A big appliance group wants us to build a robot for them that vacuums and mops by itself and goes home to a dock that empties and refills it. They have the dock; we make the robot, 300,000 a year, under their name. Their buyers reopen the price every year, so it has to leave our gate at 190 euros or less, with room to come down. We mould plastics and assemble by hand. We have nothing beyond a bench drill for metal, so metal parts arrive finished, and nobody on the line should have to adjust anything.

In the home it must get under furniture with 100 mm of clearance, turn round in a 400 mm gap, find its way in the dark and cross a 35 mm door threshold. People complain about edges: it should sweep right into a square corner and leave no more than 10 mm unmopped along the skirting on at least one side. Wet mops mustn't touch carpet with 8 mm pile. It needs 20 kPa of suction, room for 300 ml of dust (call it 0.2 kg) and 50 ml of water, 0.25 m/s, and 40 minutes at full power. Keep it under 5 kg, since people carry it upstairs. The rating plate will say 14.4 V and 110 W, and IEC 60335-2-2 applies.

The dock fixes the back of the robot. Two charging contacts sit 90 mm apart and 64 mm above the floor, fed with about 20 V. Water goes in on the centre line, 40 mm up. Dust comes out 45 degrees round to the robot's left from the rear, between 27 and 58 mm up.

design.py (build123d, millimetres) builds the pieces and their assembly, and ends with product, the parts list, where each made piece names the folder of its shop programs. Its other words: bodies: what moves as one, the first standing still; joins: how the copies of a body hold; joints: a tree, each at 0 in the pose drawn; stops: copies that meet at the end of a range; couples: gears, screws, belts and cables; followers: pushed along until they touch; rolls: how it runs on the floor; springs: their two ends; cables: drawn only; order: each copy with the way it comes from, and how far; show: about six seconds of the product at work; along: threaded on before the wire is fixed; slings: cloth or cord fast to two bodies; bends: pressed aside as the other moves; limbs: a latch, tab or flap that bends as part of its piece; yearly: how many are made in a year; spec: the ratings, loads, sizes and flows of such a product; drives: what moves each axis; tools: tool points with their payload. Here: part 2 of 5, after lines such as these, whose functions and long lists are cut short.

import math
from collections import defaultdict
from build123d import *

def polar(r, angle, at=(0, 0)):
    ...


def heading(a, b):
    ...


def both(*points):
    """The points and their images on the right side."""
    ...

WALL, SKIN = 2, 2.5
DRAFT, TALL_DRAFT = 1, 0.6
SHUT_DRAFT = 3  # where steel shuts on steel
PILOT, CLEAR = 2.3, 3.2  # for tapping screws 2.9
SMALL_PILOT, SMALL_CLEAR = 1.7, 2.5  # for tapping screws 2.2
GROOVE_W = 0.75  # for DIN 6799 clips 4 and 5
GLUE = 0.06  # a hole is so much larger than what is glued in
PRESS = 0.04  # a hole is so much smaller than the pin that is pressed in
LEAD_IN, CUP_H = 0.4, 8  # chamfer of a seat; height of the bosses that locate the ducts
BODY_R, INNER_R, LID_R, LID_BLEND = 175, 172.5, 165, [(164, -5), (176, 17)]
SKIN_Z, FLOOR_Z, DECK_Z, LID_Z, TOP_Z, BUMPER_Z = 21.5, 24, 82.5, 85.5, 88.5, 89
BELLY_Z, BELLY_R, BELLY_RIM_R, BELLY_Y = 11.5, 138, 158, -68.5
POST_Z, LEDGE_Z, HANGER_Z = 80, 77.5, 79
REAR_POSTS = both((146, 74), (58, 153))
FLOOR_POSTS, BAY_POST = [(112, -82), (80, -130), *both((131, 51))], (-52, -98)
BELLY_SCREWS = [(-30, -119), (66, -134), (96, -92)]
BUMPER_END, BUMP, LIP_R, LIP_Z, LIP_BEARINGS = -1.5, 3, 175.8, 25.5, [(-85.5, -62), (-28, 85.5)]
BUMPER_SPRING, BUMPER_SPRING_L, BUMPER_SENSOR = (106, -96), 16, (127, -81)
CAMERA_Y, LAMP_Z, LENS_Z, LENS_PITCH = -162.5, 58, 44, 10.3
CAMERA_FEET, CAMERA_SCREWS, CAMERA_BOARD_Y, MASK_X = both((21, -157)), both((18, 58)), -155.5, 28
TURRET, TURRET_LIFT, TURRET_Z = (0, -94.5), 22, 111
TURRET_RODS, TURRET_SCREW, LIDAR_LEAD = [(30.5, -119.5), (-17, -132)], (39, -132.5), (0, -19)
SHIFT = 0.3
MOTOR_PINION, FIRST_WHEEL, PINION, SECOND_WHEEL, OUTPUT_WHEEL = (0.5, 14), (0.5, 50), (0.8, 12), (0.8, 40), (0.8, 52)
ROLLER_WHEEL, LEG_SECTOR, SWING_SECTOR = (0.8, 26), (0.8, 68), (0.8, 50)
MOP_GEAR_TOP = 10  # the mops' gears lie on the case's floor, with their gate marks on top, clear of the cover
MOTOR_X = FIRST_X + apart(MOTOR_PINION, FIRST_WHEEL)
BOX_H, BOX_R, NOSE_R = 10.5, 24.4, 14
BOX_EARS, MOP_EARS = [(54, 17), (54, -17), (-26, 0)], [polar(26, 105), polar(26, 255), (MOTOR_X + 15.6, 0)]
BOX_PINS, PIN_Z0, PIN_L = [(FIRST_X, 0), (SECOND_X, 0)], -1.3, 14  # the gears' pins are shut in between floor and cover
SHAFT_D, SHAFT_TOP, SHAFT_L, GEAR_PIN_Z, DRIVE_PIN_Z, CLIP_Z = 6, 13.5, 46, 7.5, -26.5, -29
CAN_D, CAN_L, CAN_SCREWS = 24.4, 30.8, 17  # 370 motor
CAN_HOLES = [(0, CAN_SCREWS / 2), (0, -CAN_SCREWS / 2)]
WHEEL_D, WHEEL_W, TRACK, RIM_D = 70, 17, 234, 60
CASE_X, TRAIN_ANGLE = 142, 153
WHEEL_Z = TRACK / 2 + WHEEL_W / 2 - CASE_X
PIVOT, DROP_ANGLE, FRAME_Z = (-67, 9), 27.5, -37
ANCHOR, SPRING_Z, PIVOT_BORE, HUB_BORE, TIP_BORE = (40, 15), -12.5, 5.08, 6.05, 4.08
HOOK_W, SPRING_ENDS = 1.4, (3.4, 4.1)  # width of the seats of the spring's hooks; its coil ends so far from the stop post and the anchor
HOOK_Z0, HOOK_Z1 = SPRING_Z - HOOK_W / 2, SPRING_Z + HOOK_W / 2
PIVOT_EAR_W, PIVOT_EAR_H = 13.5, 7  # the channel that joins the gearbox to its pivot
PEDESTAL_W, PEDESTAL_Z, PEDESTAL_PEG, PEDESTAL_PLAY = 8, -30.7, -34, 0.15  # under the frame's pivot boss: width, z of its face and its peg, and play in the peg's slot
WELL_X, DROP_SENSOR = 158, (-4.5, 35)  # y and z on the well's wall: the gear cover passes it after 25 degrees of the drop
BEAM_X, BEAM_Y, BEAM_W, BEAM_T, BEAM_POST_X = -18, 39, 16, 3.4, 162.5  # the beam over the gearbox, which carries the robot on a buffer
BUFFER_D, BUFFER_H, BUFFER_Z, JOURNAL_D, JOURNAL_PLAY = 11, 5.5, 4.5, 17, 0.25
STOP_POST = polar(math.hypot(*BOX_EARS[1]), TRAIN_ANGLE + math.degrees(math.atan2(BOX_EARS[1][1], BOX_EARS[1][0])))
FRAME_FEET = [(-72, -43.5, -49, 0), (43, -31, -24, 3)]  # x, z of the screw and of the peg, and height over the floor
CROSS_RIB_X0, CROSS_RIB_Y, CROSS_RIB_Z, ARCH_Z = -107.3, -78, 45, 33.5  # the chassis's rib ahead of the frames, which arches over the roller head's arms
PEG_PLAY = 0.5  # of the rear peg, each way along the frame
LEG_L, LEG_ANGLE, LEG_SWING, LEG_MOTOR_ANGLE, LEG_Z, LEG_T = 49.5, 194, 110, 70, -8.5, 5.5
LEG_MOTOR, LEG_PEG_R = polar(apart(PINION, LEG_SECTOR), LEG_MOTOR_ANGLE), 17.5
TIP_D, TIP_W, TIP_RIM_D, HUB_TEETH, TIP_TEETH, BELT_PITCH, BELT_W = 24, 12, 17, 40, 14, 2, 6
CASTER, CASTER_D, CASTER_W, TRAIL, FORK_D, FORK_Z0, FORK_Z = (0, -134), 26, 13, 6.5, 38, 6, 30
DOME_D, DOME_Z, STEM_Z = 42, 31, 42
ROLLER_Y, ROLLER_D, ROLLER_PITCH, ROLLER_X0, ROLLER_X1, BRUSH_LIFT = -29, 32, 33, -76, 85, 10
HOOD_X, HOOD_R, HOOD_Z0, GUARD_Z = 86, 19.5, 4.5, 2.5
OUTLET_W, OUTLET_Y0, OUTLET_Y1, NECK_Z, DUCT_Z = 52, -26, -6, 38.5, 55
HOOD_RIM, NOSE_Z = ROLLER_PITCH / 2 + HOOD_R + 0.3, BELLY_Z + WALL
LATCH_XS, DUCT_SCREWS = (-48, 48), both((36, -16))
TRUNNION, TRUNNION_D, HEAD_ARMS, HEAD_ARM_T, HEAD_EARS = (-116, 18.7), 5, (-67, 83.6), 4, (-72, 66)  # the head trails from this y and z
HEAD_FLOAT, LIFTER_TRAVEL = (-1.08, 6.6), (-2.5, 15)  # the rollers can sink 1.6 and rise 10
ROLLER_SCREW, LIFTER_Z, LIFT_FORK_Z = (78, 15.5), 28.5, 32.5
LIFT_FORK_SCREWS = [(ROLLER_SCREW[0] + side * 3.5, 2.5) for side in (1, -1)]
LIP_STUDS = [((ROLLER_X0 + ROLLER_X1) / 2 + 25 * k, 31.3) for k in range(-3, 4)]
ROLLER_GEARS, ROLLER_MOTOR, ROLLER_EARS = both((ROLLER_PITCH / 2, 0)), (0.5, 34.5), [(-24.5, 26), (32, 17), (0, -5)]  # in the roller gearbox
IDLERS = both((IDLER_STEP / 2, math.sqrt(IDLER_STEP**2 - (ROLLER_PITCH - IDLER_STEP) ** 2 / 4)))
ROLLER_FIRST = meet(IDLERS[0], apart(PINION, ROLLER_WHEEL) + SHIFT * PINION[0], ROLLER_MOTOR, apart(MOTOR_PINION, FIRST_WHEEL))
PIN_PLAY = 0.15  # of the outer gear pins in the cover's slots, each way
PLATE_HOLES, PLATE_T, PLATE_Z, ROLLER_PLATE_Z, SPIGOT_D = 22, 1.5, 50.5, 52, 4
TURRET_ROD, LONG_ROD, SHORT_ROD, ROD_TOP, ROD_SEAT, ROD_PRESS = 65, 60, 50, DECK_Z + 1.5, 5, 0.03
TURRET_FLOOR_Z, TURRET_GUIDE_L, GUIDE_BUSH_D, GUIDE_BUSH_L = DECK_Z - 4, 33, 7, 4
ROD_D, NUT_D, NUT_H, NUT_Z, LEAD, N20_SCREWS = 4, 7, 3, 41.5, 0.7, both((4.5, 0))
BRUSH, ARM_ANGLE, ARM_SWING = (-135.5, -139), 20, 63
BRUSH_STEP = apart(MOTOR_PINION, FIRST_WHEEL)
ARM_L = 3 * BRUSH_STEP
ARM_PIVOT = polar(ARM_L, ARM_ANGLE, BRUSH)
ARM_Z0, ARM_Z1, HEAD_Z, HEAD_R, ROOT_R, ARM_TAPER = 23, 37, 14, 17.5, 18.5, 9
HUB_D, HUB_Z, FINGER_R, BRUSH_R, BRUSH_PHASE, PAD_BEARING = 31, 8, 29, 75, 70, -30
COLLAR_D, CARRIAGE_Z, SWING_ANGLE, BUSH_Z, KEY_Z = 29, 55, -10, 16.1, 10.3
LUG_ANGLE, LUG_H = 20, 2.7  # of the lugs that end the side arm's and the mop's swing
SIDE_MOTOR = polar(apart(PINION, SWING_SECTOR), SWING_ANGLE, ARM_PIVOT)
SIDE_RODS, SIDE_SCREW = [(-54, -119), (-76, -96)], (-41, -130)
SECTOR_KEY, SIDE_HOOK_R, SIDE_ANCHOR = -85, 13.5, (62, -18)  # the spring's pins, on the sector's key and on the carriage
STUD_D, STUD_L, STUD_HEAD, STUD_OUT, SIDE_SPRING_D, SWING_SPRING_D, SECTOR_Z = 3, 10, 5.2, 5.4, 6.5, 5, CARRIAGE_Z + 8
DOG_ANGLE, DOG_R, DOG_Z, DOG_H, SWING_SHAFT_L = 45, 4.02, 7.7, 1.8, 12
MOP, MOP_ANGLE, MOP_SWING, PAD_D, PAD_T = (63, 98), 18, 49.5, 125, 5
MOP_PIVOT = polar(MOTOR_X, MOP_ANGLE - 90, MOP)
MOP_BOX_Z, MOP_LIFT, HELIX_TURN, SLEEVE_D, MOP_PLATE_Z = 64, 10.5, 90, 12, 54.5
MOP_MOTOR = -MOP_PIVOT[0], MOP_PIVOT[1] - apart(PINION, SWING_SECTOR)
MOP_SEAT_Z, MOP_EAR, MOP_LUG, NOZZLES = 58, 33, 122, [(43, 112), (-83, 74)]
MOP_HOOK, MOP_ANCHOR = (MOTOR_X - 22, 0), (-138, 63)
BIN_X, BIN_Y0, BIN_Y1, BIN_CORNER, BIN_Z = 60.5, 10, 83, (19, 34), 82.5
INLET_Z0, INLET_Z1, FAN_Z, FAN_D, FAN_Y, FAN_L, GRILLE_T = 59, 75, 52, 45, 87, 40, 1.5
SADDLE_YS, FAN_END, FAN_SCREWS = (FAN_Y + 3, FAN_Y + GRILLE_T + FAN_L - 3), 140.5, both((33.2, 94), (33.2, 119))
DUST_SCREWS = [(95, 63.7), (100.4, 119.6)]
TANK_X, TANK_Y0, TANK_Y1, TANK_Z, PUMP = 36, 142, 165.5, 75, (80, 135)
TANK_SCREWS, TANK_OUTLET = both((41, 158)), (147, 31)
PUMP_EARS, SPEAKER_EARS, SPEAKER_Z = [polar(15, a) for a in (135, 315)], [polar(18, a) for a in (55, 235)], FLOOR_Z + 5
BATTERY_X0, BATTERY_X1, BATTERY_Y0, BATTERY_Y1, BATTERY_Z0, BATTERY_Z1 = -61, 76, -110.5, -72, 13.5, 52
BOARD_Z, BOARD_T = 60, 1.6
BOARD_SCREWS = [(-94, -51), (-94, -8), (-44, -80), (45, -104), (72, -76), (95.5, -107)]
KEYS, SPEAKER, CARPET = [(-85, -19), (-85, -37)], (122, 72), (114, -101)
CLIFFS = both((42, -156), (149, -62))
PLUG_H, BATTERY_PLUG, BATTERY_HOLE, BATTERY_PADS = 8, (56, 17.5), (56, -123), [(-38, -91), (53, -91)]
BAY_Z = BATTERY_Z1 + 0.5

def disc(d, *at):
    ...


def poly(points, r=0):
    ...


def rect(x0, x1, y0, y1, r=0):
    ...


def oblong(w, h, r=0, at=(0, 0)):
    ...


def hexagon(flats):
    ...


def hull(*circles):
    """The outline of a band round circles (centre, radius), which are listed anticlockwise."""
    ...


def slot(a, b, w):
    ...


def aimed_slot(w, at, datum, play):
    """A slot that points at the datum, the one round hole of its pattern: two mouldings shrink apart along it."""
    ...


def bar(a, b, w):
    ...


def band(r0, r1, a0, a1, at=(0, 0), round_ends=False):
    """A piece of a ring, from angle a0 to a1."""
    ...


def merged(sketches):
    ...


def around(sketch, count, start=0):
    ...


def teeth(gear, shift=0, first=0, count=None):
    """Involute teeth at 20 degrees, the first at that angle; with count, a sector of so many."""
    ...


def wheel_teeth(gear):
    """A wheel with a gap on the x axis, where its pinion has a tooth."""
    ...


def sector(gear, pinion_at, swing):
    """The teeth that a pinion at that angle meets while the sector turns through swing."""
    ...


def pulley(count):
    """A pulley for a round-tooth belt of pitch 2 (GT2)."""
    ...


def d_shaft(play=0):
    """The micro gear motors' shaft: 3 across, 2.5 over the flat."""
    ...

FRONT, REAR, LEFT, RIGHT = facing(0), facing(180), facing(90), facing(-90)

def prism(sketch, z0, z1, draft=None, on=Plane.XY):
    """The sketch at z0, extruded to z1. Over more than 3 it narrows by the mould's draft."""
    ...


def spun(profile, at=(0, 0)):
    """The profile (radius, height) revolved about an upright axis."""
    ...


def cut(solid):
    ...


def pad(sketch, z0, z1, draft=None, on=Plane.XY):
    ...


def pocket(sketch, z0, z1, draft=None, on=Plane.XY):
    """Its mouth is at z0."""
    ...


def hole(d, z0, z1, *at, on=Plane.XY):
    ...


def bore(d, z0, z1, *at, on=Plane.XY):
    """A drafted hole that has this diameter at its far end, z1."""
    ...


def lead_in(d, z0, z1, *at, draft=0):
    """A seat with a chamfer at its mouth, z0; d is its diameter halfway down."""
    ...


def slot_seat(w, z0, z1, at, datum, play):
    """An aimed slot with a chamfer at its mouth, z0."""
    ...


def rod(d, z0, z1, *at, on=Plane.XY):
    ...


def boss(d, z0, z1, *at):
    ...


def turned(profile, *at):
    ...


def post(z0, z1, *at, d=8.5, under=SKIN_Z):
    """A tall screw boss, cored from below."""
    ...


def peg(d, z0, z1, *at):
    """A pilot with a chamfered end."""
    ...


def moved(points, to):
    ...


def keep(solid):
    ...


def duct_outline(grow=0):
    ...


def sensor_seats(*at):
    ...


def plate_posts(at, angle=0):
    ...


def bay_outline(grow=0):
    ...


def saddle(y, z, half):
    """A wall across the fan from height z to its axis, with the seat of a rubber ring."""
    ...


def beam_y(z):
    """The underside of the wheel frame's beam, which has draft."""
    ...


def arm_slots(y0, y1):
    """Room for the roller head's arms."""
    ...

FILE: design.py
def make_chassis():
    edge, bay_z, retracted = INNER_R - 0.7, BAY_Z, polar(ARM_L, ARM_ANGLE + 180 - ARM_SWING, ARM_PIVOT)
    front, mop_pivot = edge - BUMP, (-MOP_PIVOT[0], MOP_PIVOT[1])
    floor = disc(2 * front) + (disc(2 * edge) & rect(-200, 200, 0, 200)) - merged(rect(side * (front - 2.9), side * 180, -8, 16) for side in (1, -1))
    sill_x, sill_y = CASE_X + PEDESTAL_Z, PIVOT[0] + PEDESTAL_W / 2  # the wheel frames' pedestals stand on this corner
    wheel_well = [(105.3, 37), (105.3, sill_y), (sill_x, sill_y), (sill_x, -74), (141, -74), (141, -55), (WELL_X, -55), (WELL_X, 52), (140, 52), (140, 37)]
    openings = merged(poly([(side * x, y) for x, y in wheel_well], 2) for side in (1, -1))
    openings += rect(-HOOD_X - 3.5, HOOD_X + 16.5, ROLLER_Y - 39.9, ROLLER_Y + 39.3, 2) + arm_slots(TRUNNION[0] - 5, ROLLER_Y)
    openings += hull((ARM_PIVOT, ROOT_R + 1), (retracted, HEAD_R + 1.5), ((-175, -100), 25), ((-125, -160), 25))
    openings += disc(19, MOP) + band(MOTOR_X - 9.5, MOTOR_X + 9.5, 90 - MOP_ANGLE, 90 - MOP_ANGLE + MOP_SWING, mop_pivot, True)
    floor_screws = [p for p in BOARD_SCREWS if not BATTERY_X0 < p[0] < BATTERY_X1]
    bay_screws = [p for p in BOARD_SCREWS if p not in floor_screws]
    duct_bosses, speaker_bosses = [*FAN_SCREWS, *DUST_SCREWS, *moved(PUMP_EARS, PUMP)], moved(SPEAKER_EARS, SPEAKER)
    plates = {PLATE_Z: [*plate_posts(TURRET_SCREW), *plate_posts(SIDE_SCREW, 90)], ROLLER_PLATE_Z: plate_posts(ROLLER_SCREW), MOP_PLATE_Z: plate_posts(MOP_MOTOR)}
    anchor_z = MOP_SEAT_Z - STUD_OUT
    with BuildPart() as chassis:
        pad(floor - openings, SKIN_Z, FLOOR_Z)
        pad(bay_outline(2.9), FLOOR_Z, bay_z + WALL)  # battery bay, open below
        boss(DOME_D + 4.5, FLOOR_Z, DOME_Z + SKIN, CASTER)
        boss(10, DOME_Z + SKIN, STEM_Z, CASTER)
        rim = band(front - 2.8, front - 0.3, -60, -29) + bar(polar(21.5, 50, ARM_PIVOT), polar(21, 50, retracted), 2.5)
        pad(rim + merged(bar(*ends, 2.5) for ends in zip(both((BIN_X + 1.1, 22)), both((BIN_X + 1.1, 46)))), FLOOR_Z, FLOOR_Z + 28)  # guards, and guides of the bin
        pad(bar((CROSS_RIB_X0, CROSS_RIB_Y), (FLOOR_POSTS[0][0], CROSS_RIB_Y), WALL), FLOOR_Z, CROSS_RIB_Z)  # ties the wheel frames' front feet to the battery bay
        pocket(merged(oblong(HEAD_ARM_T + WALL, 2 * WALL, 0, (x, CROSS_RIB_Y)) for x in HEAD_ARMS), SKIN_Z, ARCH_Z, SHUT_DRAFT)
        arch_wall = [(WELL_X, BEAM_X), (WELL_X + SKIN, BEAM_X), (WELL_X + SKIN, 54.5), (133, 54.5), (133, 52), (WELL_X, 52)]
        pad(merged(poly([(side * x, y) for x, y in arch_wall]) for side in (1, -1)), FLOOR_Z, FLOOR_Z + 42)  # walls of the wheel wells
        pocket(merged(oblong(8, 10.8, 0, p) for p in both((WELL_X, DROP_SENSOR[0]))), FLOOR_Z + 42, DROP_SENSOR[1] - 3)  # for the drop sensors
        for side in (1, -1):  # seats of the mop gearboxes, slit for the leads
            pad(band(COLLAR_D / 2 - 0.2, COLLAR_D / 2 + 2.8, 45 * side - 75, 45 * side + 255, (side * MOP_PIVOT[0], MOP_PIVOT[1])), FLOOR_Z, MOP_SEAT_Z)
        pocket(band(13, 18, MOP_LUG - 0.1, MOP_LUG + LUG_ANGLE + MOP_SWING + 0.1, mop_pivot), MOP_SEAT_Z, MOP_SEAT_Z - 3)  # its ends stop the mop's swing
        add([saddle(y, FLOOR_Z, 26.5) for y in SADDLE_YS])
        pad(disc(25.4, PUMP) + merged(oblong(13.5, 9.5, 2.5, p) for p in CLIFFS), FLOOR_Z, FLOOR_Z + 3)
        pad(disc(29, SPEAKER) + disc(5.5, *speaker_bosses), FLOOR_Z, SPEAKER_Z)
        pad(merged(rect(side * (MASK_X - 3), side * (MASK_X + 1.8), CAMERA_Y - 1.8, CAMERA_Y + SKIN + 1.8) for side in (1, -1)), FLOOR_Z, FLOOR_Z + 2.5)  # these aim the cameras
        pocket(rect(-MASK_X - 0.4, MASK_X + 0.4, CAMERA_Y - 0.4, CAMERA_Y + SKIN + 0.4), FLOOR_Z + 2.5, FLOOR_Z, 8)
        pad(merged(band(12.8, 15, a, a + 120, TURRET) for a in (30, 210)), bay_z + WALL, TURRET_FLOOR_Z - TURRET_LIFT)  # seat of the turret's spring, and its lower stop
        rod(2.5, FLOOR_Z, LIFTER_Z + LIFTER_TRAVEL[0], *moved(both((5.3, 0)), ROLLER_SCREW))  # these stop the lifter
        boss(8, FLOOR_Z, DOME_Z + 12, TURRET_RODS[1])
        boss(8, FLOOR_Z, FLOOR_Z + 9, *SIDE_RODS)
        boss(8, SKIN_Z, ROD_TOP - TURRET_ROD - 1.5, TURRET_RODS[0])
        boss(7, FLOOR_Z, FLOOR_Z + 8, *BELLY_SCREWS)
        boss(6.5, FLOOR_Z, FLOOR_Z + CUP_H, *duct_bosses)
        boss(5.5, bay_z + WALL, BOARD_Z, *bay_screws)
        boss(7.5, FLOOR_Z, BOARD_Z, *floor_screws)
        boss(8, FLOOR_Z, anchor_z, MOP_ANCHOR)
        boss(10.6, FLOOR_Z, LEDGE_Z, *REAR_POSTS)
        boss(6.5, LEDGE_Z, POST_Z, *REAR_POSTS)
        bore(5, SKIN_Z, POST_Z - 12, *REAR_POSTS)
        bore(PILOT - 0.1, POST_Z, POST_Z - 10, *REAR_POSTS)
        post(FLOOR_Z, POST_Z, *FLOOR_POSTS, d=9)
        post(bay_z + WALL, POST_Z, BAY_POST, under=bay_z)
        post(FLOOR_Z, TANK_Z - WALL, *TANK_SCREWS, d=8)
        post(FLOOR_Z, MOP_BOX_Z - WALL, polar(MOP_EAR, MOP_ANGLE + 90, MOP), d=7.5)
        post(FLOOR_Z, WHEEL_D / 2 + beam_y(BEAM_POST_X - CASE_X), *both((BEAM_POST_X, BEAM_X)), d=7.5)
        for z, posts in plates.items():
            post(FLOOR_Z, z, *posts, d=7)
            pad(disc(SPIGOT_D, *posts) - disc(PILOT, *posts), z, z + PLATE_T - 0.3, 5)
        for x, screw, pilot, height in FRAME_FEET:
            screws = both((CASE_X + screw, x))
            if height:  # the heads are sunk, clear of the lifted mops
                pad(merged(slot((side * (CASE_X + screw), x), (side * (CASE_X + pilot), x), 10) for side in (1, -1)), FLOOR_Z, FLOOR_Z + height)
                pocket(disc(6.5, *screws), SKIN_Z, SKIN_Z + height)
            peg(3, FLOOR_Z + height, FLOOR_Z + height + 2.5, *both((CASE_X + pilot, x)))
            hole(CLEAR, FLOOR_Z + height, SKIN_Z + height, *screws)
        peg(3, FLOOR_Z, FLOOR_Z + 2.5, *both((CASE_X + PEDESTAL_PEG, PIVOT[0])))
        pocket(bay_outline(0.9), SKIN_Z, bay_z)
        pocket(disc(DOME_D, CASTER), SKIN_Z, DOME_Z)
        bore(3.4, SKIN_Z, BOARD_Z - 8, *floor_screws)
        bore(3.8, SKIN_Z, anchor_z - 7.5, MOP_ANCHOR)
        lead_in(STUD_D - PRESS, anchor_z, anchor_z - 5.2, MOP_ANCHOR)
        bore(PILOT - 0.1, SKIN_Z, FLOOR_Z + 7, *BELLY_SCREWS)
        bore(PILOT - 0.1, FLOOR_Z + CUP_H, FLOOR_Z - 0.5, *duct_bosses)
        hole(SMALL_PILOT, BOARD_Z, BOARD_Z - 5.5, *BOARD_SCREWS)
        hole(SMALL_PILOT, SPEAKER_Z, FLOOR_Z - 1, *speaker_bosses)
        bore(5.1, STEM_Z, DOME_Z, CASTER)
        for length, at in ((TURRET_ROD, TURRET_RODS[:1]), (SHORT_ROD, TURRET_RODS[1:]), (LONG_ROD, SIDE_RODS)):  # straight seats; the deck holds the rods' upper ends
            lead_in(ROD_D - ROD_PRESS, ROD_TOP - length + ROD_SEAT, ROD_TOP - length, *at)
        bore(ROD_D + 1, DOME_Z + 12, ROD_TOP - SHORT_ROD + ROD_SEAT, TURRET_RODS[1])
        bore(ROD_D + 1, FLOOR_Z + 9, ROD_TOP - LONG_ROD + ROD_SEAT, *SIDE_RODS)
        pocket(disc(21.3, PUMP), FLOOR_Z + 3, FLOOR_Z)
        pocket(disc(25, SPEAKER), SPEAKER_Z, FLOOR_Z)
        pocket(sensor_seats(*CLIFFS), FLOOR_Z + 3, SKIN_Z + 1, 0)
        pocket(disc(13.5, SIDE_MOTOR, MOP_MOTOR), FLOOR_Z, FLOOR_Z - 1.2)  # for the encoders
        lead_in(14 + GLUE, FLOOR_Z, SKIN_Z, CARPET)
        lead_in(4 - 2 * PRESS, FLOOR_Z, SKIN_Z, *NOZZLES)
        grille, windows = disc(3, SPEAKER, *(polar(8, 45 * k, SPEAKER) for k in range(8))), merged(oblong(8.4, 4.4, 0.5, p) for p in CLIFFS)
        pocket(windows, SKIN_Z, SKIN_Z + 1)
        pocket(grille + disc(CLEAR, *CAMERA_FEET) + disc(11, TURRET_SCREW, SIDE_SCREW) + disc(5, ROLLER_SCREW), FLOOR_Z, SKIN_Z)
        pocket(oblong(31, 7.5, 1.5, BATTERY_HOLE), FLOOR_Z, SKIN_Z)  # the battery's lead passes with its plug
        pocket(merged(oblong(21, 25, 2, p) for p in BATTERY_PADS), bay_z, BATTERY_Z1 + 1.4)
    return chassis.part


def belly_plan(inset=0):
    caster_room, x0, y1 = hull((CASTER, DOME_D / 2 + inset), ((0, -165), 27 + inset)), BATTERY_X0 - 3 + inset, BELLY_Y - inset
    corners = [(x0, -162), (140 - inset, -162), (140 - inset, y1 - 9), (93 - inset, y1 - 9), (93 - inset, y1), (x0, y1)]
    return poly(corners, 3) - caster_room


def make_bottom_cover():
    inside, (y, z) = BELLY_Z + WALL, TRUNNION
    saddles = [sorted(x - math.copysign(HEAD_ARM_T / 2 + d, x) for d in (0.3, 5.5)) for x in HEAD_ARMS]
    with BuildPart() as cover:
        pad(belly_plan(), SKIN_Z, BELLY_Z)
        cut(prism(belly_plan(WALL), SKIN_Z, inside) & spun([(0, inside), (BELLY_R - 0.4, inside), (BELLY_RIM_R - WALL, SKIN_Z - 1), (BELLY_RIM_R - WALL, SKIN_Z), (0, SKIN_Z)]))
        boss(10.5, inside, SKIN_Z, *BELLY_SCREWS)
        pad(merged(rect(*xs, y - 4.7, y + 4.7) for xs in saddles), inside - 0.5, SKIN_Z)
        keep(spun([(0, BELLY_Z), (BELLY_R, BELLY_Z), (BELLY_RIM_R, SKIN_Z - SKIN), (BELLY_RIM_R, SKIN_Z), (0, SKIN_Z)]))
        for x0, x1 in saddles:  # the roller head's trunnions lie in these, under the chassis
            pocket(hull(((y, z), TRUNNION_D / 2 + 0.1), ((y, SKIN_Z + 3), TRUNNION_D / 2 + 0.3)), x0 - 1, x1 + 1, 0, LEFT)
        pocket(arm_slots(y + 10, BELLY_Y + 1) & rect(0, 100, -200, 0), SKIN_Z, inside + 1)
        pocket((arm_slots(y - 5, y + 10) & rect(0, 100, -200, 0)) + disc(20, CARPET), SKIN_Z, BELLY_Z)
        pocket(disc(6.5, *BELLY_SCREWS), BELLY_Z, SKIN_Z - WALL)
        hole(CLEAR, SKIN_Z, SKIN_Z - WALL, *BELLY_SCREWS)
    return cover.part


def make_battery_pad():
    with BuildPart() as foam:
        pad(oblong(20, 24, 2), 0, 2)
    return foam.part


def make_motor_plate():
    with BuildPart() as plate:
        pad(oblong(PLATE_HOLES + 8, 12, 3), 0, PLATE_T)
        hole(4.2, 0, PLATE_T)
        hole(1.8, 0, PLATE_T, *N20_SCREWS)
        hole(SPIGOT_D + 0.1, 0, PLATE_T, *plate_posts((0, 0)))
    return plate.part


def fork_bowl(inset=0):
    """A bowl whose front is a ramp of 45 degrees, which leads a sill under the wheel."""
    r, low, ramp = FORK_D / 2 - inset, FORK_Z0 + inset, 2.5 + 1.4 * inset
    with BuildSketch(Plane.XZ) as profile:
        Polygon((0, low), (r - 4.5 + inset / 2, low), (r - 0.25, 15), (r, FORK_Z), (0, FORK_Z), align=None)
        fillet(profile.vertices().sort_by(Axis.X)[-2], 14)
    return (Part() + Solid.revolve(profile.sketch.face(), 360, Axis.Z)) & prism(poly([(ramp, 0), (30, 0), (30, 40), (ramp - 40, 40)]), -30, 30, 0, LEFT)


def make_caster_fork():
    under, half, front = FORK_Z - WALL, CASTER_W / 2, TRAIL - CASTER_D / 2
    with BuildPart() as fork:
        add(fork_bowl())
        cut(fork_bowl(WALL) & prism(disc(FORK_D) - rect(-half - 3.4, half + 3.4, front - 3.2, 30), FORK_Z, FORK_Z0, TALL_DRAFT))
        pocket(rect(-half - 0.5, half + 0.5, front - 1.2, 22), FORK_Z0, under)
        rod(10, FORK_Z, DOME_Z - 0.05)
        lead_in(5 - PRESS, under, DOME_Z)
        hole(3 - PRESS, FORK_D / 2, -FORK_D / 2, (TRAIL, CASTER_D / 2), on=LEFT)
    return fork.part


def make_caster_wheel():
    r, w = CASTER_D / 2, CASTER_W / 2
    with BuildPart() as wheel:
        turned([(0, -w), (r - 2, -w), (r - 0.6, 2 - w), (r, 0), (r - 0.6, w - 2), (r - 2, w), (0, w)])
        for side in (1, -1):
            pocket(disc(CASTER_D - 7) - disc(7.5), side * w, side * 1.2)
        hole(3.15, w, -w)
    return wheel.part


def head_height(d):
    return max(1.2, 0.3 * d)


def headed_pin(d, length, head, groove=None):
    """The head bears on z = 0 and the shank points down; the groove takes a DIN 6799 clip of size 4."""
    r = d / 2
    neck = [(r, -groove - GROOVE_W), (2, -groove - GROOVE_W), (2, -groove), (r, -groove)] if groove else []
    with BuildPart() as pin:
        turned([(0, -length), (r - 0.4, -length), (r, 0.4 - length), *neck, (r, 0), (head / 2, 0), (head / 2, head_height(d)), (0, head_height(d))])
    return pin.part


CASTER_STEM = 5, STEM_Z - FORK_Z + WALL + 3, 8, STEM_Z - FORK_Z + WALL + 0.1


def make_caster_stem():
    return headed_pin(*CASTER_STEM)


# Gears and gearboxes


def spur(gear, width, bore_sketch):
    with BuildPart() as pinion:
        pad(teeth(gear, SHIFT), 0, width, 0)
        pocket(bore_sketch, width, 0, 0)
    return pinion.part


def make_motor_pinion():
    return spur(MOTOR_PINION, 5, disc(2 - PRESS))


def make_roller_pinion():
    return spur(MOTOR_PINION, 5, disc(2.3 - PRESS))


def make_swing_pinion():
    return spur(PINION, 6, d_shaft(GLUE))


def make_loose_pinion():
    """It turns freely on the swing motor's shaft, and a spring keeps its lug against the dog; z runs from the motor's face."""
    with BuildPart() as pinion:
        pad(teeth(PINION, SHIFT), 3, DOG_Z - 0.1, 0)
        pad(band(2, DOG_R, 0, DOG_ANGLE), DOG_Z - 0.1, DOG_Z + DOG_H - 0.1, 0)
        hole(5 - PRESS, DOG_Z + DOG_H, 3)  # bush 3 x 5 x 6
    return pinion.part


def make_drive_dog():
    """It pulls the arm or the mop in and lets it out; a knock turns the pinion away from it, by up to 270 degrees."""
    with BuildPart() as dog:
        pad(disc(2 * DOG_R + 0.5) - d_shaft(GLUE), DOG_Z + DOG_H, SWING_SHAFT_L, 0)
        pad(band(2.2, DOG_R, -DOG_ANGLE, 0), DOG_Z + DOG_H, DOG_Z, 0)
    return dog.part


def make_first_gear():
    with BuildPart() as gear:
        rod(5, 0.2, 2.5)
        pad(wheel_teeth(FIRST_WHEEL), 2.5, 5.5)
        pad(teeth(PINION, SHIFT), 5.5, BOX_H - 0.2, 0)
        hole(2.1, BOX_H, 0)
    return gear.part


def make_second_gear():
    with BuildPart() as gear:
        pad(teeth(PINION, SHIFT), 0.2, 6.5, 0)
        pad(wheel_teeth(SECOND_WHEEL), 6.5, 10, 0)
        pad(disc(6), 10, BOX_H - 0.2, 10)
        hole(2.1, BOX_H, 0)
    return gear.part


def make_output_gear():
    with BuildPart() as gear:
        pad(wheel_teeth(OUTPUT_WHEEL), 0.5, 6, 0)
        rod(14, 6, BOX_H - 0.2)
        pad(disc(14), 0.5, 0.1, 10)
        hole(6, 6, 0.5, *(polar(13, 30 + 60 * k) for k in range(6)))
        pocket(disc(SHAFT_D + 0.05) + oblong(2.1, 10.4), BOX_H, 0, 0)  # with the slot for the cross pin
    return gear.part


def make_mop_second_gear():
    """The mops' gears are moulded and greased: a light tail keeps the robot on its caster when the pads are lifted."""
    with BuildPart() as gear:
        pad(teeth(PINION, SHIFT), 0.2, 6.5, 0)
        pad(wheel_teeth(SECOND_WHEEL), 6.5, MOP_GEAR_TOP, 0)
        pocket(disc(25) - disc(9), MOP_GEAR_TOP, 6.5 + SKIN)  # leaves a rim, a web and a hub
        hole(2.1, 0, BOX_H)
    return gear.part


def make_mop_output_gear():
    with BuildPart() as gear:
        pad(wheel_teeth(OUTPUT_WHEEL), 0.5, 6, 0)
        pocket(disc(34), 6, 2 + SKIN)  # a rim, with the web in its middle
        pocket(disc(34), 0.5, 2)
        boss(13, 2 + SKIN, MOP_GEAR_TOP)
        boss(13, 2, 0.1)
        pocket(disc(SHAFT_D + 0.2) + oblong(2.25, 10.4), BOX_H, 0, TALL_DRAFT)  # with the slot for the cross pin
    return gear.part


def make_output_shaft():
    r, end = SHAFT_D / 2, SHAFT_TOP - SHAFT_L
    with BuildPart() as shaft:
        turned([(0, end), (r - 0.5, end), (r, end + 0.5), (r, CLIP_Z - GROOVE_W), (2.5, CLIP_Z - GROOVE_W), (2.5, CLIP_Z), (r, CLIP_Z), (r, SHAFT_TOP - 0.5), (r - 0.5, SHAFT_TOP), (0, SHAFT_TOP)])
        hole(2, 4, -4, (0, GEAR_PIN_Z), (0, DRIVE_PIN_Z), on=FRONT)
    return shaft.part


def box_outline(grow=0):
    return hull(((0, 0), BOX_R + grow), ((MOTOR_X, 0), NOSE_R + grow))


def gear_tray(ears):
    """The walls, screw bosses, pin holes and motor holes that all four gearboxes share."""
    pad(box_outline() + disc(6, *ears), -WALL, BOX_H)
    pocket(box_outline(-2.2), BOX_H, 0)
    bore(SMALL_PILOT - 0.1, BOX_H, 4, *ears)
    hole(2 - PRESS / 2, 0, PIN_Z0, *BOX_PINS)
    hole(6.5, 0, -WALL, (MOTOR_X, 0))
    hole(3.2, 0, -WALL, (MOTOR_X, CAN_SCREWS / 2), (MOTOR_X, -CAN_SCREWS / 2))


def pin_caps(*at, slotted=()):
    """Blind seats for the gear pins' ends; the slotted ones point at the first."""
    top, d = PIN_Z0 + PIN_L + 0.1, 2.05
    rod(4.6, BOX_H + WALL, top + 1, *at, *slotted)
    lead_in(d, BOX_H, top, *at)
    for pin in slotted:
        slot_seat(d, BOX_H, top, pin, at[0], PIN_PLAY)

def gear_cover(ears):
    with BuildPart() as cover:
        pad(box_outline(-0.2) + disc(5.6, *ears), BOX_H, BOX_H + WALL)
        pad(band(BOX_R - 3.5, BOX_R - 2.35, 90, 270) + band(NOSE_R - 3.5, NOSE_R - 2.35, -70, 70, (MOTOR_X, 0)), BOX_H, BOX_H - 1.5)  # spigots
        rod(14, BOX_H + WALL, SHAFT_TOP + 1.5)
        lead_in(10 - PRESS, BOX_H, SHAFT_TOP)  # bearing MR106
        hole(8.6, SHAFT_TOP, SHAFT_TOP + 0.2)
        pin_caps(*BOX_PINS)
        hole(SMALL_CLEAR, BOX_H, BOX_H + WALL, *ears)
    return cover.part


def make_gear_cover():
    return gear_cover(BOX_EARS)


def make_mop_gear_cover():
    return gear_cover(MOP_EARS)


# Wheels and legs; hand is 1 on the left and -1 on the right


def side_of(hand, point):
    return point[0], hand * point[1]


def in_train(hand, point):
    """A point of the wheel module as the gearbox sees it."""
    return side_of(hand, polar(math.hypot(*point), heading((0, 0), point) - TRAIN_ANGLE))


def leg_screws():
    return [polar(side * 8.5, LEG_MOTOR_ANGLE - 90, LEG_MOTOR) for side in (1, -1)]


def swing_arm(hand):
    pivot, stop, motor, screws = in_train(hand, PIVOT), in_train(hand, STOP_POST), in_train(hand, LEG_MOTOR), [in_train(hand, p) for p in leg_screws()]
    runner, top = in_train(hand, polar(LEG_PEG_R, LEG_MOTOR_ANGLE)), beam_y(BUFFER_Z) - BUFFER_H + 0.1
    land = [(BEAM_X - 6, 28), (BEAM_X + 6, 26), (BEAM_X + 6, top), (BEAM_X - 6, top)]
    ear, lip_r, lip_angle = (pivot, (MOTOR_X - 6, hand * 6)), 5, hand * -10
    channel = prism(slot(*ear, PIVOT_PIN[2] + 1.4), PIVOT_EAR_H, 0)
    window = prism(bar(stop, polar(lip_r + 1, lip_angle, stop), 4.2), 0, HOOK_Z0, SHUT_DRAFT) - prism(disc(6.5, stop), HOOK_Z0, 0)
    with BuildPart() as arm:
        pad(slot(*screws, 17) + disc(8, stop), -WALL, 0)
        pad(slot(*ear, PIVOT_EAR_W), -WALL, PIVOT_EAR_H)
        cut(channel.fillet(0.5, channel.faces().sort_by(Axis.Z)[0].edges()))  # the pin's head lies between its walls
        rod(JOURNAL_D - JOURNAL_PLAY, -WALL, LEG_Z - 0.2)  # the leg's journal
        pad(poly([in_train(hand, p) for p in land]), -WALL, BOX_H)  # the buffer bears on this
        gear_tray(BOX_EARS)
        lead_in(13 - PRESS, LEG_Z - 0.2, -2.5)  # bearing 686
        hole(10.6, 0, -2.5)
        boss(10, -WALL, FRAME_Z + 10, pivot)
        lead_in(PIVOT_BORE, 0, FRAME_Z + 10, pivot)  # reamed
        boss(7, -WALL, FRAME_Z - SKIN, stop)  # carries the spring and runs between the stops
        pad(bar(stop, polar(lip_r, hand * 60, stop), WALL), -WALL, HOOK_Z1)  # the spring's hook lies between this rib and the lip
        pad(bar(stop, polar(lip_r, lip_angle, stop), 2.4), HOOK_Z0, HOOK_Z0 - WALL)
        cut(window)  # the lip is moulded through it
        pocket(disc(3.4, stop), FRAME_Z - SKIN, -4)
        boss(6.9, -WALL, LEG_Z + 0.3, runner)  # runs in the leg's slot
        pocket(disc(3, runner), 0, LEG_Z + 2.3)
        hole(4.2, 0, -WALL, motor)
        hole(2.2, 0, -WALL, *screws)
    return arm.part


def make_left_swing_arm():
    return swing_arm(1)


def make_right_swing_arm():
    return swing_arm(-1)


def wheel_frame(hand):
    floor, back, below = FLOOR_Z - WHEEL_D / 2, FRAME_Z - SKIN, FRONT if hand > 0 else REAR
    outline = [(-76, floor), (47, floor), (47, 20), (20, 43), (-15, 46.5), (-48, 46.5), (-76, 16)]
    pivot, anchor, reach, rest = side_of(hand, PIVOT), side_of(hand, ANCHOR), math.dist(PIVOT, STOP_POST), heading(PIVOT, STOP_POST)
    x0, x1, beam_z = BEAM_X - BEAM_W / 2, BEAM_X + BEAM_W / 2, BEAM_POST_X - CASE_X
    with BuildPart() as frame:
        pad(poly([side_of(hand, p) for p in outline], 2), back, FRAME_Z)
        pad(band(WHEEL_D / 2 + 2, WHEEL_D / 2 + 4.4, *sorted((3 * hand, 105 * hand))), FRAME_Z, WHEEL_Z)  # mudguard
        channel = rect(x0, x1, hand * BEAM_Y, hand * (BEAM_Y + 6.2)) - rect(x0 + 3.4, x1 - 3.4, hand * (BEAM_Y + BEAM_T), hand * (BEAM_Y + 7))
        pad(channel, FRAME_Z, beam_z + 3.5)  # the beam, whose far end is screwed to a post
        boss(8, FRAME_Z, HOOK_Z0, anchor)
        boss(5, HOOK_Z0, HOOK_Z1, anchor)  # the spring's hook lies on this neck
        pocket(disc(4.2, anchor), back, HOOK_Z1 - 9)
        hole(SMALL_PILOT, HOOK_Z1, HOOK_Z1 - 7, anchor)
        boss(11, FRAME_Z, FRAME_Z + 9.8, pivot)
        pad(bar(pivot, (PIVOT[0], hand * floor), PEDESTAL_W), FRAME_Z, PEDESTAL_Z, TALL_DRAFT)  # its peg keeps the pivot square against the spring
        x, _, pilot, _ = FRAME_FEET[0]
        pocket(aimed_slot(3.1, (hand * PIVOT[0], PEDESTAL_PEG), (hand * x, pilot), PEDESTAL_PLAY), 1 - floor, -8.3 - floor, 0, below)
        pocket(oblong(3.6, 5, 1, side_of(hand, (PIVOT[0], PIVOT[1] - 7.5))), back, PEDESTAL_Z - SKIN)  # cores the pedestal
        lead_in(5 - PRESS, FRAME_Z + 9.8, back, pivot)
        pocket(band(reach - 3.7, reach + 3.7, *sorted((hand * (rest + 2.5), hand * (rest - DROP_ANGLE + 0.8))), pivot, True), FRAME_Z, back)  # its lower end stops the drop
        for x, screw, pilot, height in FRAME_FEET:
            low = floor + height
            pad(rect(x - 3.4, x + 3.4, hand * low, hand * (low + 10)), *((back, pilot - 3) if pilot < back else (FRAME_Z, pilot + 3)), TALL_DRAFT)
            hole(PILOT, 1 - low, -8.3 - low, (hand * x, screw), on=below)
            seat = disc(3.1, (hand * x, pilot)) if x < 0 else slot((hand * x - PEG_PLAY, pilot), (hand * x + PEG_PLAY, pilot), 3.1)
            pocket(seat, 1 - low, -8.3 - low, 0, below)  # the front peg locates; the rear one stands in a slot
        x, screw, _, height = FRAME_FEET[1]
        pocket(oblong(3, 5.6, 1, (x, hand * (floor + height + 5))), back, screw - 3.2)  # cores the rear foot
        hole(CLEAR, -BEAM_Y, -BEAM_Y - 4, (hand * BEAM_X, beam_z), on=below)
        hole(4, -BEAM_Y, -BEAM_Y - 4, (hand * BEAM_X, BUFFER_Z), on=below)
    return frame.part


def make_left_wheel_frame():
    return wheel_frame(1)


def make_right_wheel_frame():
    return wheel_frame(-1)


PIVOT_PIN = 5, SKIN - FRAME_Z + 2.5, 8, SKIN - FRAME_Z + 0.1


def make_pivot_pin():
    return headed_pin(*PIVOT_PIN)


def rim_keys(rim_d, count):
    return around(rect(rim_d / 2 - 1.2, rim_d / 2 + 0.7, -1, 1), count, 180 / count)


def make_wheel_hub():
    inner, web, face = WHEEL_Z - WHEEL_W, WHEEL_Z - SKIN, LEG_Z - 0.4
    nave = disc(11.5) + slot((0, -4.6), (0, 4.6), 7.3)
    with BuildPart() as hub:
        pad(disc(RIM_D) + rim_keys(RIM_D, 12), WHEEL_Z, inner, TALL_DRAFT)
        pocket(disc(RIM_D - 4.6) - nave - around(rect(0, 30, -1, 1), 6), inner, web, TALL_DRAFT)  # between the spokes
        pocket(disc(20), inner, CLIP_Z + 0.1)
        pad(pulley(HUB_TEETH), WHEEL_Z, face, 0)
        pocket(disc(20) - nave, face, WHEEL_Z)
        lead_in(HUB_BORE, face, CLIP_Z + 0.1)  # reamed
        pocket(oblong(2.45, 12.7), face, DRIVE_PIN_Z - 1.2, TALL_DRAFT)  # takes the cross pin
    return hub.part


def tyre(d, rim_d, width, blocks, depth):
    """Two rows of tread blocks, half a pitch apart."""
    gap = rect(d / 2 - depth, d, -0.6 * d / blocks, 0.6 * d / blocks, 0.5)
    with BuildPart() as ring:
        for side in (1, -1):
            boss(d, 0, side * width / 2)
            pocket(around(gap, blocks, (2 + side) * 90 / blocks), side * width / 2, 0)
        pocket(disc(round(0.975 * rim_d, 1)) + rim_keys(rim_d, blocks // 2), width / 2, -width / 2, TALL_DRAFT)  # stretched over the hub
    return ring.part


def make_tyre():
    return tyre(WHEEL_D, RIM_D, WHEEL_W, 24, 2.2)


def make_tip_tyre():
    return tyre(TIP_D, TIP_RIM_D, TIP_W, 8, 1.3)


def make_tip_hub():
    with BuildPart() as hub:
        pad(disc(TIP_RIM_D) + rim_keys(TIP_RIM_D, 4), WHEEL_Z, WHEEL_Z - TIP_W, TALL_DRAFT)
        pocket(disc(TIP_RIM_D - 3.6) - disc(8), WHEEL_Z - TIP_W, WHEEL_Z - WALL, TALL_DRAFT)
        pad(pulley(TIP_TEETH), WHEEL_Z, LEG_Z - 0.3, 0)
        lead_in(TIP_BORE, WHEEL_Z - TIP_W, LEG_Z - 0.3)  # reamed
    return hub.part


TIP_PIN = 4, LEG_Z + LEG_T - WHEEL_Z + TIP_W, 7


def make_tip_pin():
    return headed_pin(*TIP_PIN)


def leg(hand):
    pinion_at, top = hand * (LEG_MOTOR_ANGLE - LEG_ANGLE), LEG_Z + LEG_T
    ends = sorted((pinion_at - hand * 1.1, pinion_at - hand * (LEG_SWING - 1.1)))
    with BuildPart() as lever:
        web = band(LEG_PEG_R - 7.5, LEG_PEG_R + 7.5, *ends, round_ends=True)
        pad(sector(LEG_SECTOR, pinion_at, hand * LEG_SWING) + web + hull(((0, 0), 12), ((LEG_L, 0), 6.5)), LEG_Z, top, 0)
        pocket(band(LEG_PEG_R - 3.8, LEG_PEG_R + 3.8, *ends, round_ends=True), top, LEG_Z, 0)  # its ends are the stops
        pad(disc(JOURNAL_D + 4.5), top, -WALL - 0.2, 10)
        hole(JOURNAL_D, -WALL - 0.2, LEG_Z)
        hole(4 - PRESS, LEG_Z, top, (LEG_L, 0))
    return lever.part


def make_left_leg():
    return leg(1)


def make_right_leg():
    return leg(-1)


def coil(d, wire, length):
    """The room that a coil fills; its turns and hooks aren't drawn"""
    with BuildPart() as spring:
        pad(disc(d) - disc(d - 2 * wire), 0, length, 0)
    return spring.part


WHEEL_SPRING_L = math.dist(STOP_POST, ANCHOR) - sum(SPRING_ENDS)


def make_wheel_spring():
    return coil(6.5, 1, WHEEL_SPRING_L)


def make_bumper_spring():
    return coil(4, 0.4, BUMPER_SPRING_L + 0.2)


SIDE_HOOK = polar(SIDE_HOOK_R, SECTOR_KEY + ARM_ANGLE)
MOP_HOOK_AT = polar(MOTOR_X - MOP_HOOK[0], 90 - MOP_ANGLE, (-MOP_PIVOT[0], MOP_PIVOT[1]))
SIDE_SPRING_L, MOP_SPRING_L = math.dist(SIDE_HOOK, SIDE_ANCHOR) - STUD_HEAD, math.dist(MOP_HOOK_AT, MOP_ANCHOR) - STUD_D


def make_side_spring():
    """It swings the arm out with 0.08 to 0.17 N m, against the drag of its journal and of the brush; 3 to 5 N on the head fold it in."""
    return coil(SIDE_SPRING_D, 0.8, SIDE_SPRING_L)


def make_mop_spring():
    """It swings the mop out with 0.03 to 0.08 N m, which the pad's drag adds to."""
    return coil(SWING_SPRING_D, 0.5, MOP_SPRING_L)


# Rollers


def arch(inset=0, low=HOOD_Z0):
    """The hood's section, about the middle between the rollers."""
    half, top = ROLLER_PITCH / 2 + HOOD_R - inset, ROLLER_D / 2 + HOOD_R - inset
    with BuildSketch() as s:
        Polygon((-half - 0.3, low), (half + 0.3, low), (half - 0.2, top), (0.2 - half, top), align=None)
        fillet(s.vertices().group_by(Axis.Y)[-1], HOOD_R - inset - 0.5)
    return s.sketch


def outlet(grow=0):
    return rect(-OUTLET_W / 2 - grow, OUTLET_W / 2 + grow, OUTLET_Y0 - grow, OUTLET_Y1 + grow, 4 + grow)


def under_nose():
    """What the guard's ramp takes off the hood's front corner, in the hood's section."""
    y, z = -HOOD_RIM - 1, BELLY_Z + 1.1
    return poly([(y, 0), (y + z, 0), (y, z)])


def make_roller_hood():
    top, rim, shift, (y, z) = ROLLER_D / 2 + HOOD_R, HOOD_RIM, Pos(ROLLER_Y, 0), TRUNNION
    arms = merged(rect(x - HEAD_ARM_T / 2, x + HEAD_ARM_T / 2, y - 3.5, ROLLER_Y - rim + 6) for x in HEAD_ARMS)
    with BuildPart() as hood:
        pad(shift * arch(), -HOOD_X, HOOD_X, 0, LEFT)
        keep(prism(rect(-HOOD_X, 100, -80, 20), HOOD_Z0, top))
        pad(outlet(WALL), ROLLER_D / 2 + 12, NECK_Z)  # neck for the bellows
        pad(arms, z, z - TRUNNION_D / 2)
        pad(arms, z, z + 8.5)
        for x in HEAD_ARMS:
            rod(TRUNNION_D, x, x - math.copysign(7, x), TRUNNION, on=LEFT)
        pad(merged(oblong(10, 13, 2, (x, ROLLER_Y + rim)) for x in HEAD_EARS), HOOD_Z0, HOOD_Z0 + 1.9)  # these stop it under the chassis
        boss(5.8, top - 14, LIFT_FORK_Z, *LIFT_FORK_SCREWS)
        for side, low in ((1, HOOD_Z0), (-1, NOSE_Z)):  # catches of the guard
            pad(merged(rect(x - 6, x + 6, ROLLER_Y + side * (rim - 4), ROLLER_Y + side * (rim + 0.8)) for x in LATCH_XS), low, low + 8.5)
        cut(prism(shift * arch(WALL, HOOD_Z0 - 1), 3 - HOOD_X - 1, HOOD_X + 1, 0, LEFT) & prism(rect(3 - HOOD_X, 100, -80, 20), HOOD_Z0, top))
        pocket(shift * under_nose(), -HOOD_X - 1, HOOD_X + 1, 0, LEFT)
        pocket(outlet(-0.2), NECK_Z, ROLLER_D / 2 + 10)
        for x, _ in ROLLER_GEARS:  # slots for the bearings MR106
            cut(prism(hull(((ROLLER_Y + x, ROLLER_D / 2), 5.03), ((ROLLER_Y + x, 0), 5.4)), -HOOD_X - 1, 4 - HOOD_X, 0, LEFT))
        hole(SMALL_PILOT, LIFT_FORK_Z, LIFT_FORK_Z - 5.6, *LIFT_FORK_SCREWS)
    return hood.part


def make_lift_fork():
    """It only lies on the lifter, so the head floats on its own weight and rides up over an edge."""
    x, y = ROLLER_SCREW
    with BuildPart() as fork:
        pad(rect(x - 6.5, x + 6.5, LIFT_FORK_SCREWS[0][1] - 3, y + 4, 1) - slot((x, y - 1), (x, y + 9), 5.4) - disc(SMALL_CLEAR, *LIFT_FORK_SCREWS), 0, PLATE_T)
    return fork.part


def make_lifter():
    """The motor plate's posts keep it from turning."""
    with BuildPart() as lifter:
        pad(oblong(PLATE_HOLES, 10.4, 0.5) - disc(8, *plate_posts((0, 0))), LIFTER_Z, LIFTER_Z + NUT_H)
        pad(merged(oblong(2, 2, 0, p) for p in both((5.3, 0))), LIFTER_Z + NUT_H, LIFT_FORK_Z)
        lead_in(NUT_D - 2 * PRESS, LIFTER_Z + NUT_H, LIFTER_Z)
    return lifter.part


def roller_box(grow=0):
    rear, front = ROLLER_GEARS
    return hull((rear, 14 + grow), (ROLLER_FIRST, 15.6 + grow), (ROLLER_MOTOR, 13.6 + grow), (IDLERS[1], 14 + grow), (front, 14 + grow))


def make_roller_gearbox():
    with BuildPart() as case:
        pad(Pos(0, -ROLLER_D / 2) * (arch() - poly([(-HOOD_RIM - 3, BELLY_Z), (-HOOD_RIM - 3, 0), (BELLY_Z - HOOD_RIM - 3, 0)])), -WALL, 0)  # closes the hood's end
        pad(Pos(0, -ROLLER_D / 2) * (arch(WALL + 0.15) - arch(WALL + 1.3, HOOD_Z0 - 1) - Pos(0, 0.3) * under_nose()), -WALL, -WALL - 0.8)  # tongue
        pad(roller_box() + disc(6, *ROLLER_EARS[:2]), -WALL, BOX_H)
        pocket(roller_box(-2.1), BOX_H, 0)
        rod(19, 0, 3, *ROLLER_GEARS)
        boss(5.5, 0, BOX_H, ROLLER_EARS[2])
        lead_in(15 + GLUE, 3, 0, *ROLLER_GEARS)  # bearings 6700
        pocket(disc(13.1, *ROLLER_GEARS), -WALL, 0, DRAFT)
        bore(SMALL_PILOT - 0.1, BOX_H, 4, *ROLLER_EARS)
        hole(2 - PRESS / 2, 0, PIN_Z0, ROLLER_FIRST, *IDLERS)
        hole(10.1, 0, -WALL, ROLLER_MOTOR)
        hole(2.8, 0, -WALL, *(polar(8, a, ROLLER_MOTOR) for a in (90, 270)))
    return case.part


def make_roller_gear_cover():
    with BuildPart() as cover:
        pad(roller_box(-0.2) + disc(5.6, *ROLLER_EARS[:2]), BOX_H, BOX_H + WALL)
        pin_caps(IDLERS[0], slotted=(ROLLER_FIRST, IDLERS[1]))  # the middle pin locates the cover
        hole(4.1, BOX_H, BOX_H + WALL, *ROLLER_GEARS)
        hole(SMALL_CLEAR, BOX_H, BOX_H + WALL, *ROLLER_EARS)
    return cover.part


def make_idler():
    with BuildPart() as gear:
        pad(teeth(ROLLER_WHEEL), 6, BOX_H - 0.5, 0)
        boss(4.4, 6, 0.2)
        rod(5, BOX_H - 0.5, BOX_H - 0.2)
        hole(2.1, BOX_H, 0)
    return gear.part


def make_roller_gear():
    with BuildPart() as gear:
        pad(teeth(ROLLER_WHEEL), 6, BOX_H - 0.5, 0)
        rod(11.4, 6, 4)
        rod(10.02, 4, -WALL)
        rod(6, BOX_H - 0.5, BOX_H - 0.2)
        rod(4, BOX_H - 0.2, BOX_H + WALL)
        pocket(hexagon(6.8), -WALL, 3.2)  # the roller's socket
        pocket(disc(5), 3.2, 8)
    return gear.part


def make_roller_shaft():
    with BuildPart() as shaft:
        turned([(0, -HOOD_X), (2.5, -HOOD_X), (3, 0.5 - HOOD_X), (3, HOOD_X), (0, HOOD_X)])
        pad(hexagon(6.5), HOOD_X, HOOD_X + 5, 0)
    return shaft.part


def strip_section():
    """A strip brush: its wide root is moulded into the roller, and its bristles reach as far as the vanes."""
    return rect(6.5, 8.5, -1.6, 1.6) + rect(8, ROLLER_D / 2, -0.75, 0.75)


def roller(bristles):
    """Rubber on the shaft: two chevron vanes, and between them two straight vanes or the grooves of two bristle strips."""
    middle = (ROLLER_X0 + ROLLER_X1) / 2
    chevron = poly([(x + side * 1.2, z) for side in (1, -1) for x, z in [(-5, ROLLER_X0 + 1), (5, middle), (-5, ROLLER_X1 - 1)][::side]])
    with BuildPart() as sleeve:
        rod(18, ROLLER_X0, ROLLER_X1)
        for on in (FRONT, REAR):
            pad(chevron, 4, ROLLER_D / 2 + 1, 2, on)
        if not bristles:
            pad(oblong(ROLLER_D + 2, 1.6), ROLLER_X0 + 1, ROLLER_X1 - 1, 0)
        else:
            pad(oblong(22, 6), ROLLER_X0, ROLLER_X1, 0)
        keep(prism(disc(ROLLER_D) - disc(6) - (around(strip_section(), 2) if bristles else []), ROLLER_X0, ROLLER_X1, 0))
    return sleeve.part


def make_rubber_roller():
    return roller(False)


def make_bristle_roller():
    return roller(True)


# The guard's barbs have a ramp of 45 degrees behind, so a pull of about 30 N takes one side off: out from the hood, and height
BARB = [(1.5, 7.75), (0.05, 9.2), (0.05, 9.5), (1.1, 11), (1.5, 11)]
BARB_WINDOW = [(-0.8, -6), (1.3, -6), (1.12, 8.13), (-0.2, 9.45), (-0.6, 9.45)]
NOSE_Y = -HOOD_RIM - 2.7
NOSE_TOE = NOSE_Y + BELLY_Z - GUARD_Z
NOSE = [(NOSE_TOE, GUARD_Z), (NOSE_TOE + 0.7, HOOD_Z0), (-HOOD_RIM - 0.1, BELLY_Z + 0.1), (-HOOD_RIM - 0.1, NOSE_Z), (NOSE_Y, NOSE_Z), (NOSE_Y, BELLY_Z)]


def make_roller_guard():
    rim, seat, x0, x1 = HOOD_RIM, ROLLER_D / 2 - 5.05, -HOOD_X - 2, HOOD_X - 0.2
    with BuildPart() as guard:
        pad(rect(x0, x1, NOSE_TOE - 0.7, rim) + merged(rect(x - 8, x + 8, rim - 3, rim + 2.5, 1) for x in LATCH_XS), GUARD_Z, HOOD_Z0)
        chamfer(guard.faces().sort_by(Axis.Z)[0].edges(), 0.7)
        pad(poly(NOSE), x0 + 0.7, x1 - 0.7, 0, LEFT)  # a ramp up to the bottom cover's level: an edge lifts the head
        pocket(merged(rect(ROLLER_X0 - 6, HOOD_X + 1, x - 11.8, x + 11.8, 2) & rect(-100, ROLLER_X1 + 1.5, -50, 50) for x, _ in ROLLER_GEARS), HOOD_Z0, GUARD_Z)
        for y, _ in ROLLER_GEARS:  # these hold the bearings up and in
            pad(rect(0.5 - HOOD_X, 2.8 - HOOD_X, y - 4.5, y + 4.5), HOOD_Z0, seat)
            pad(rect(-HOOD_X - 1.8, -HOOD_X - 0.1, y - 4.5, y + 4.5), HOOD_Z0, seat + 3.5)
        pad(rect(3.15 - HOOD_X, 5 - HOOD_X, -3.5, 3.5), HOOD_Z0, HOOD_Z0 + 5)  # hooks behind the hood's end wall
        for x in LATCH_XS:
            for side, low in ((1, HOOD_Z0), (-1, NOSE_Z)):
                barb, window = (poly([(side * (rim + out), low + up) for out, up in corners]) for corners in (BARB, BARB_WINDOW))
                pad(rect(x - 4, x + 4, side * (rim + 1), side * (rim + 2.35)), low, low + 11, TALL_DRAFT)
                pad(barb, x - 3.5, x + 3.5, 0, LEFT)
                pocket(window, x - 4.2, x + 4.2, 0, LEFT)
        hole(2.1, GUARD_Z, HOOD_Z0, *LIP_STUDS)
    return guard.part


def make_guard_lip():
    """A thin blade behind the rollers; its studs are pulled through the guard."""
    y = LIP_STUDS[0][1]
    section = poly([(y - 2.2, GUARD_Z), (y - 1.5, GUARD_Z - 1), (y + 1.5, GUARD_Z - 1), (y + 2.2, 0.5), (y + 3, 0.5), (y + 3, GUARD_Z)])
    with BuildPart() as lip:
        pad(section, ROLLER_X0 + 1, ROLLER_X1 - 1, 0, LEFT)
        turned([(0, GUARD_Z), (1, GUARD_Z), (1, HOOD_Z0), (1.6, HOOD_Z0), (0.6, HOOD_Z0 + 1.4), (0, HOOD_Z0 + 1.4)], *LIP_STUDS)
    return lip.part


BELLOWS_FOLD = (NECK_Z + DUCT_Z) / 2


def make_bellows():
    """Its cuff is stretched over the hood's neck and glued; its flange is glued under the duct."""
    rows = (ROLLER_D / 2 + HOOD_R + 0.1, WALL - 0.35), (NECK_Z + 0.3, WALL - 0.35), (BELLOWS_FOLD, 7), (DUCT_Z - 1, 0.6), (DUCT_Z, 0.6)  # height, and how far the inside stands off the outlet
    with BuildPart() as bellows:
        loft([Pos(Z=z) * outlet(grow + 1.1) for z, grow in rows], ruled=True)
        pad(outlet(3.4), DUCT_Z - 1, DUCT_Z)
        cut(Solid.make_loft([(Pos(Z=z) * outlet(grow)).wire() for z, grow in rows], ruled=True))
    return bellows.part


def inlet(grow=0):
    return rect(-OUTLET_W / 2 + 2 - grow, OUTLET_W / 2 - 2 + grow, INLET_Z0 - grow, INLET_Z1 + grow, 3 + grow)


def make_suction_duct():
    with BuildPart() as duct:
        pad(duct_outline(), POST_Z, DUCT_Z)
        pad(disc(7, *DUCT_SCREWS) + merged(bar((x, y), (0.8 * x, y), 2) for x, y in DUCT_SCREWS), POST_Z, POST_Z - 10)
        pocket(duct_outline(-WALL), POST_Z, DUCT_Z + WALL)
        pocket(outlet(), DUCT_Z + WALL, DUCT_Z)
        bore(PILOT - 0.2, POST_Z, POST_Z - 10, *DUCT_SCREWS)
        pocket(inlet(), BIN_Y0, BIN_Y0 - 7, on=REAR)
    return duct.part


def make_duct_gasket():
    with BuildPart() as gasket:
        pad(inlet(4) - inlet(), 0, 4, 0)
    return gasket.part


# Side brush: the arm's pieces lie about its pivot, with the head at -x

HEAD = -ARM_L, 0
BRUSH_PINS = [(-BRUSH_STEP, 0), (-2 * BRUSH_STEP, 0)]
BRUSH_GEAR_ZS = 27.5, 24


def arm_outline(grow=0):
    return hull(((0, 0), ROOT_R + grow), (HEAD, HEAD_R + grow))


def make_side_arm():
    under, top = ARM_Z1 - WALL, SECTOR_Z
    with BuildPart() as arm:
        pad(arm_outline(), ARM_Z0, ARM_Z1, ARM_TAPER)
        fillet(arm.faces().sort_by(Axis.Z)[-1].edges(), 1.3)
        pocket(arm_outline(-WALL), ARM_Z0, under, ARM_TAPER)
        pocket(disc(20.2, HEAD), ARM_Z1, ARM_Z1 - 0.5)
        boss(COLLAR_D, ARM_Z1, top)  # journal round the motor, with silicone grease
        pocket(disc(CAN_D + 0.9), top, ARM_Z1)
        pocket(Rot(Z=SECTOR_KEY) * rect(10, 16, -3, 3), top, top - 5)  # keyway of the sector
        for pin, z in zip(BRUSH_PINS, BRUSH_GEAR_ZS):
            boss(4.6, under, z + 6.2, pin)
            lead_in(2.05, z + 6.2, under + 1, pin)
        boss(9.4, under, under - 4, HEAD)
        lead_in(6 - PRESS, under - 4, under, HEAD)  # bush 3 x 6 x 4
        pad(band(COLLAR_D / 2 - 0.5, COLLAR_D / 2 + 2, 180 - LUG_ANGLE / 2, 180 + LUG_ANGLE / 2), ARM_Z1, ARM_Z1 + LUG_H)
        hole(6.5, ARM_Z1, under)
        hole(3.2, ARM_Z1, under, *CAN_HOLES)
    return arm.part


def make_side_arm_base():
    low = ARM_Z0 - WALL
    with BuildPart() as base:
        pad(arm_outline(), low, ARM_Z0)
        pad(disc(2 * HEAD_R, HEAD), low, HEAD_Z, ARM_TAPER)
        fillet(base.faces().sort_by(Axis.Z)[0].edges(), 1)
        pad(arm_outline(-2.25) - arm_outline(-3.3), ARM_Z0, ARM_Z0 + 0.9)  # spigot
        pocket(disc(2 * HEAD_R - 8.4, HEAD) - disc(17.5, HEAD), ARM_Z0, HEAD_Z + WALL)
        pocket(disc(14, HEAD), HEAD_Z, BUSH_Z - 1)
        hole(10, BUSH_Z - 1, BUSH_Z, HEAD)
        lead_in(12 - 2 * PRESS, ARM_Z0, BUSH_Z, HEAD, draft=TALL_DRAFT)  # bush 8 x 12 x 8
        for pin, z in zip(BRUSH_PINS, BRUSH_GEAR_ZS):
            boss(4.6, ARM_Z0, z - 0.2, pin)
            lead_in(2 - PRESS / 2, z - 0.2, low + 1, pin)
    return base.part


def make_head_trim():
    with BuildPart() as trim:
        rod(20, 0, 0.5)
    return trim.part


def head_skin(grow):
    slope, low = math.tan(math.radians(ARM_TAPER)), ARM_Z0 - WALL
    return spun([(0, HEAD_Z), (HEAD_R + grow - slope * (low - HEAD_Z), HEAD_Z), (HEAD_R + grow, low), (0, low)])


def make_head_pad():
    middle = 0, HEAD_Z + 3.6
    with BuildPart() as bumper:
        add(prism(oblong(21, 4.6, 1.2, middle), 5, 20, 0, FRONT) & (head_skin(1.6) - head_skin(0)))
        ribs = merged(bar((x - 1.6, HEAD_Z + 1.6), (x + 1.6, HEAD_Z + 5.6), 0.5) for x in (1.3 * k for k in range(-6, 7)))
        cut(prism(oblong(19.8, 3.4, 0.6, middle) - ribs, 5, 20, 0, FRONT) - head_skin(1.3))  # slanted ribs in a border
    return bumper.part


def make_brush_gear():
    with BuildPart() as gear:
        pad(teeth(MOTOR_PINION, SHIFT), 0, 3.5, 0)
        pad(wheel_teeth(FIRST_WHEEL), 3.5, 6)
        hole(2.1, 6, 0)
    return gear.part


def brush_key(play=0):
    return disc(7.6 + play) & oblong(5.8 + play, 9)


def make_brush_spindle():
    with BuildPart() as spindle:
        pad(wheel_teeth(FIRST_WHEEL), ARM_Z0 + 1.2, ARM_Z0 + 3.8)
        pad(disc(7.95), ARM_Z0 + 1.2, BUSH_Z - 1.2, TALL_DRAFT)
        pad(brush_key(), BUSH_Z - 1.2, KEY_Z)
        boss(5, ARM_Z0 + 3.8, ARM_Z1 - WALL - 4.2)
        rod(2.9, ARM_Z1 - WALL - 4.2, ARM_Z1 - WALL - 0.3)
        bore(PILOT - 0.15, KEY_Z, ARM_Z0)
    return spindle.part


FINGER = [(13, 11.9), (16, 11.9), (22, 6), (FINGER_R, 4.5)]  # middle line: radius, height
TUFT_ROOT, TUFT_DEPTH = (3.2, 1.4), 6  # moulded into the finger
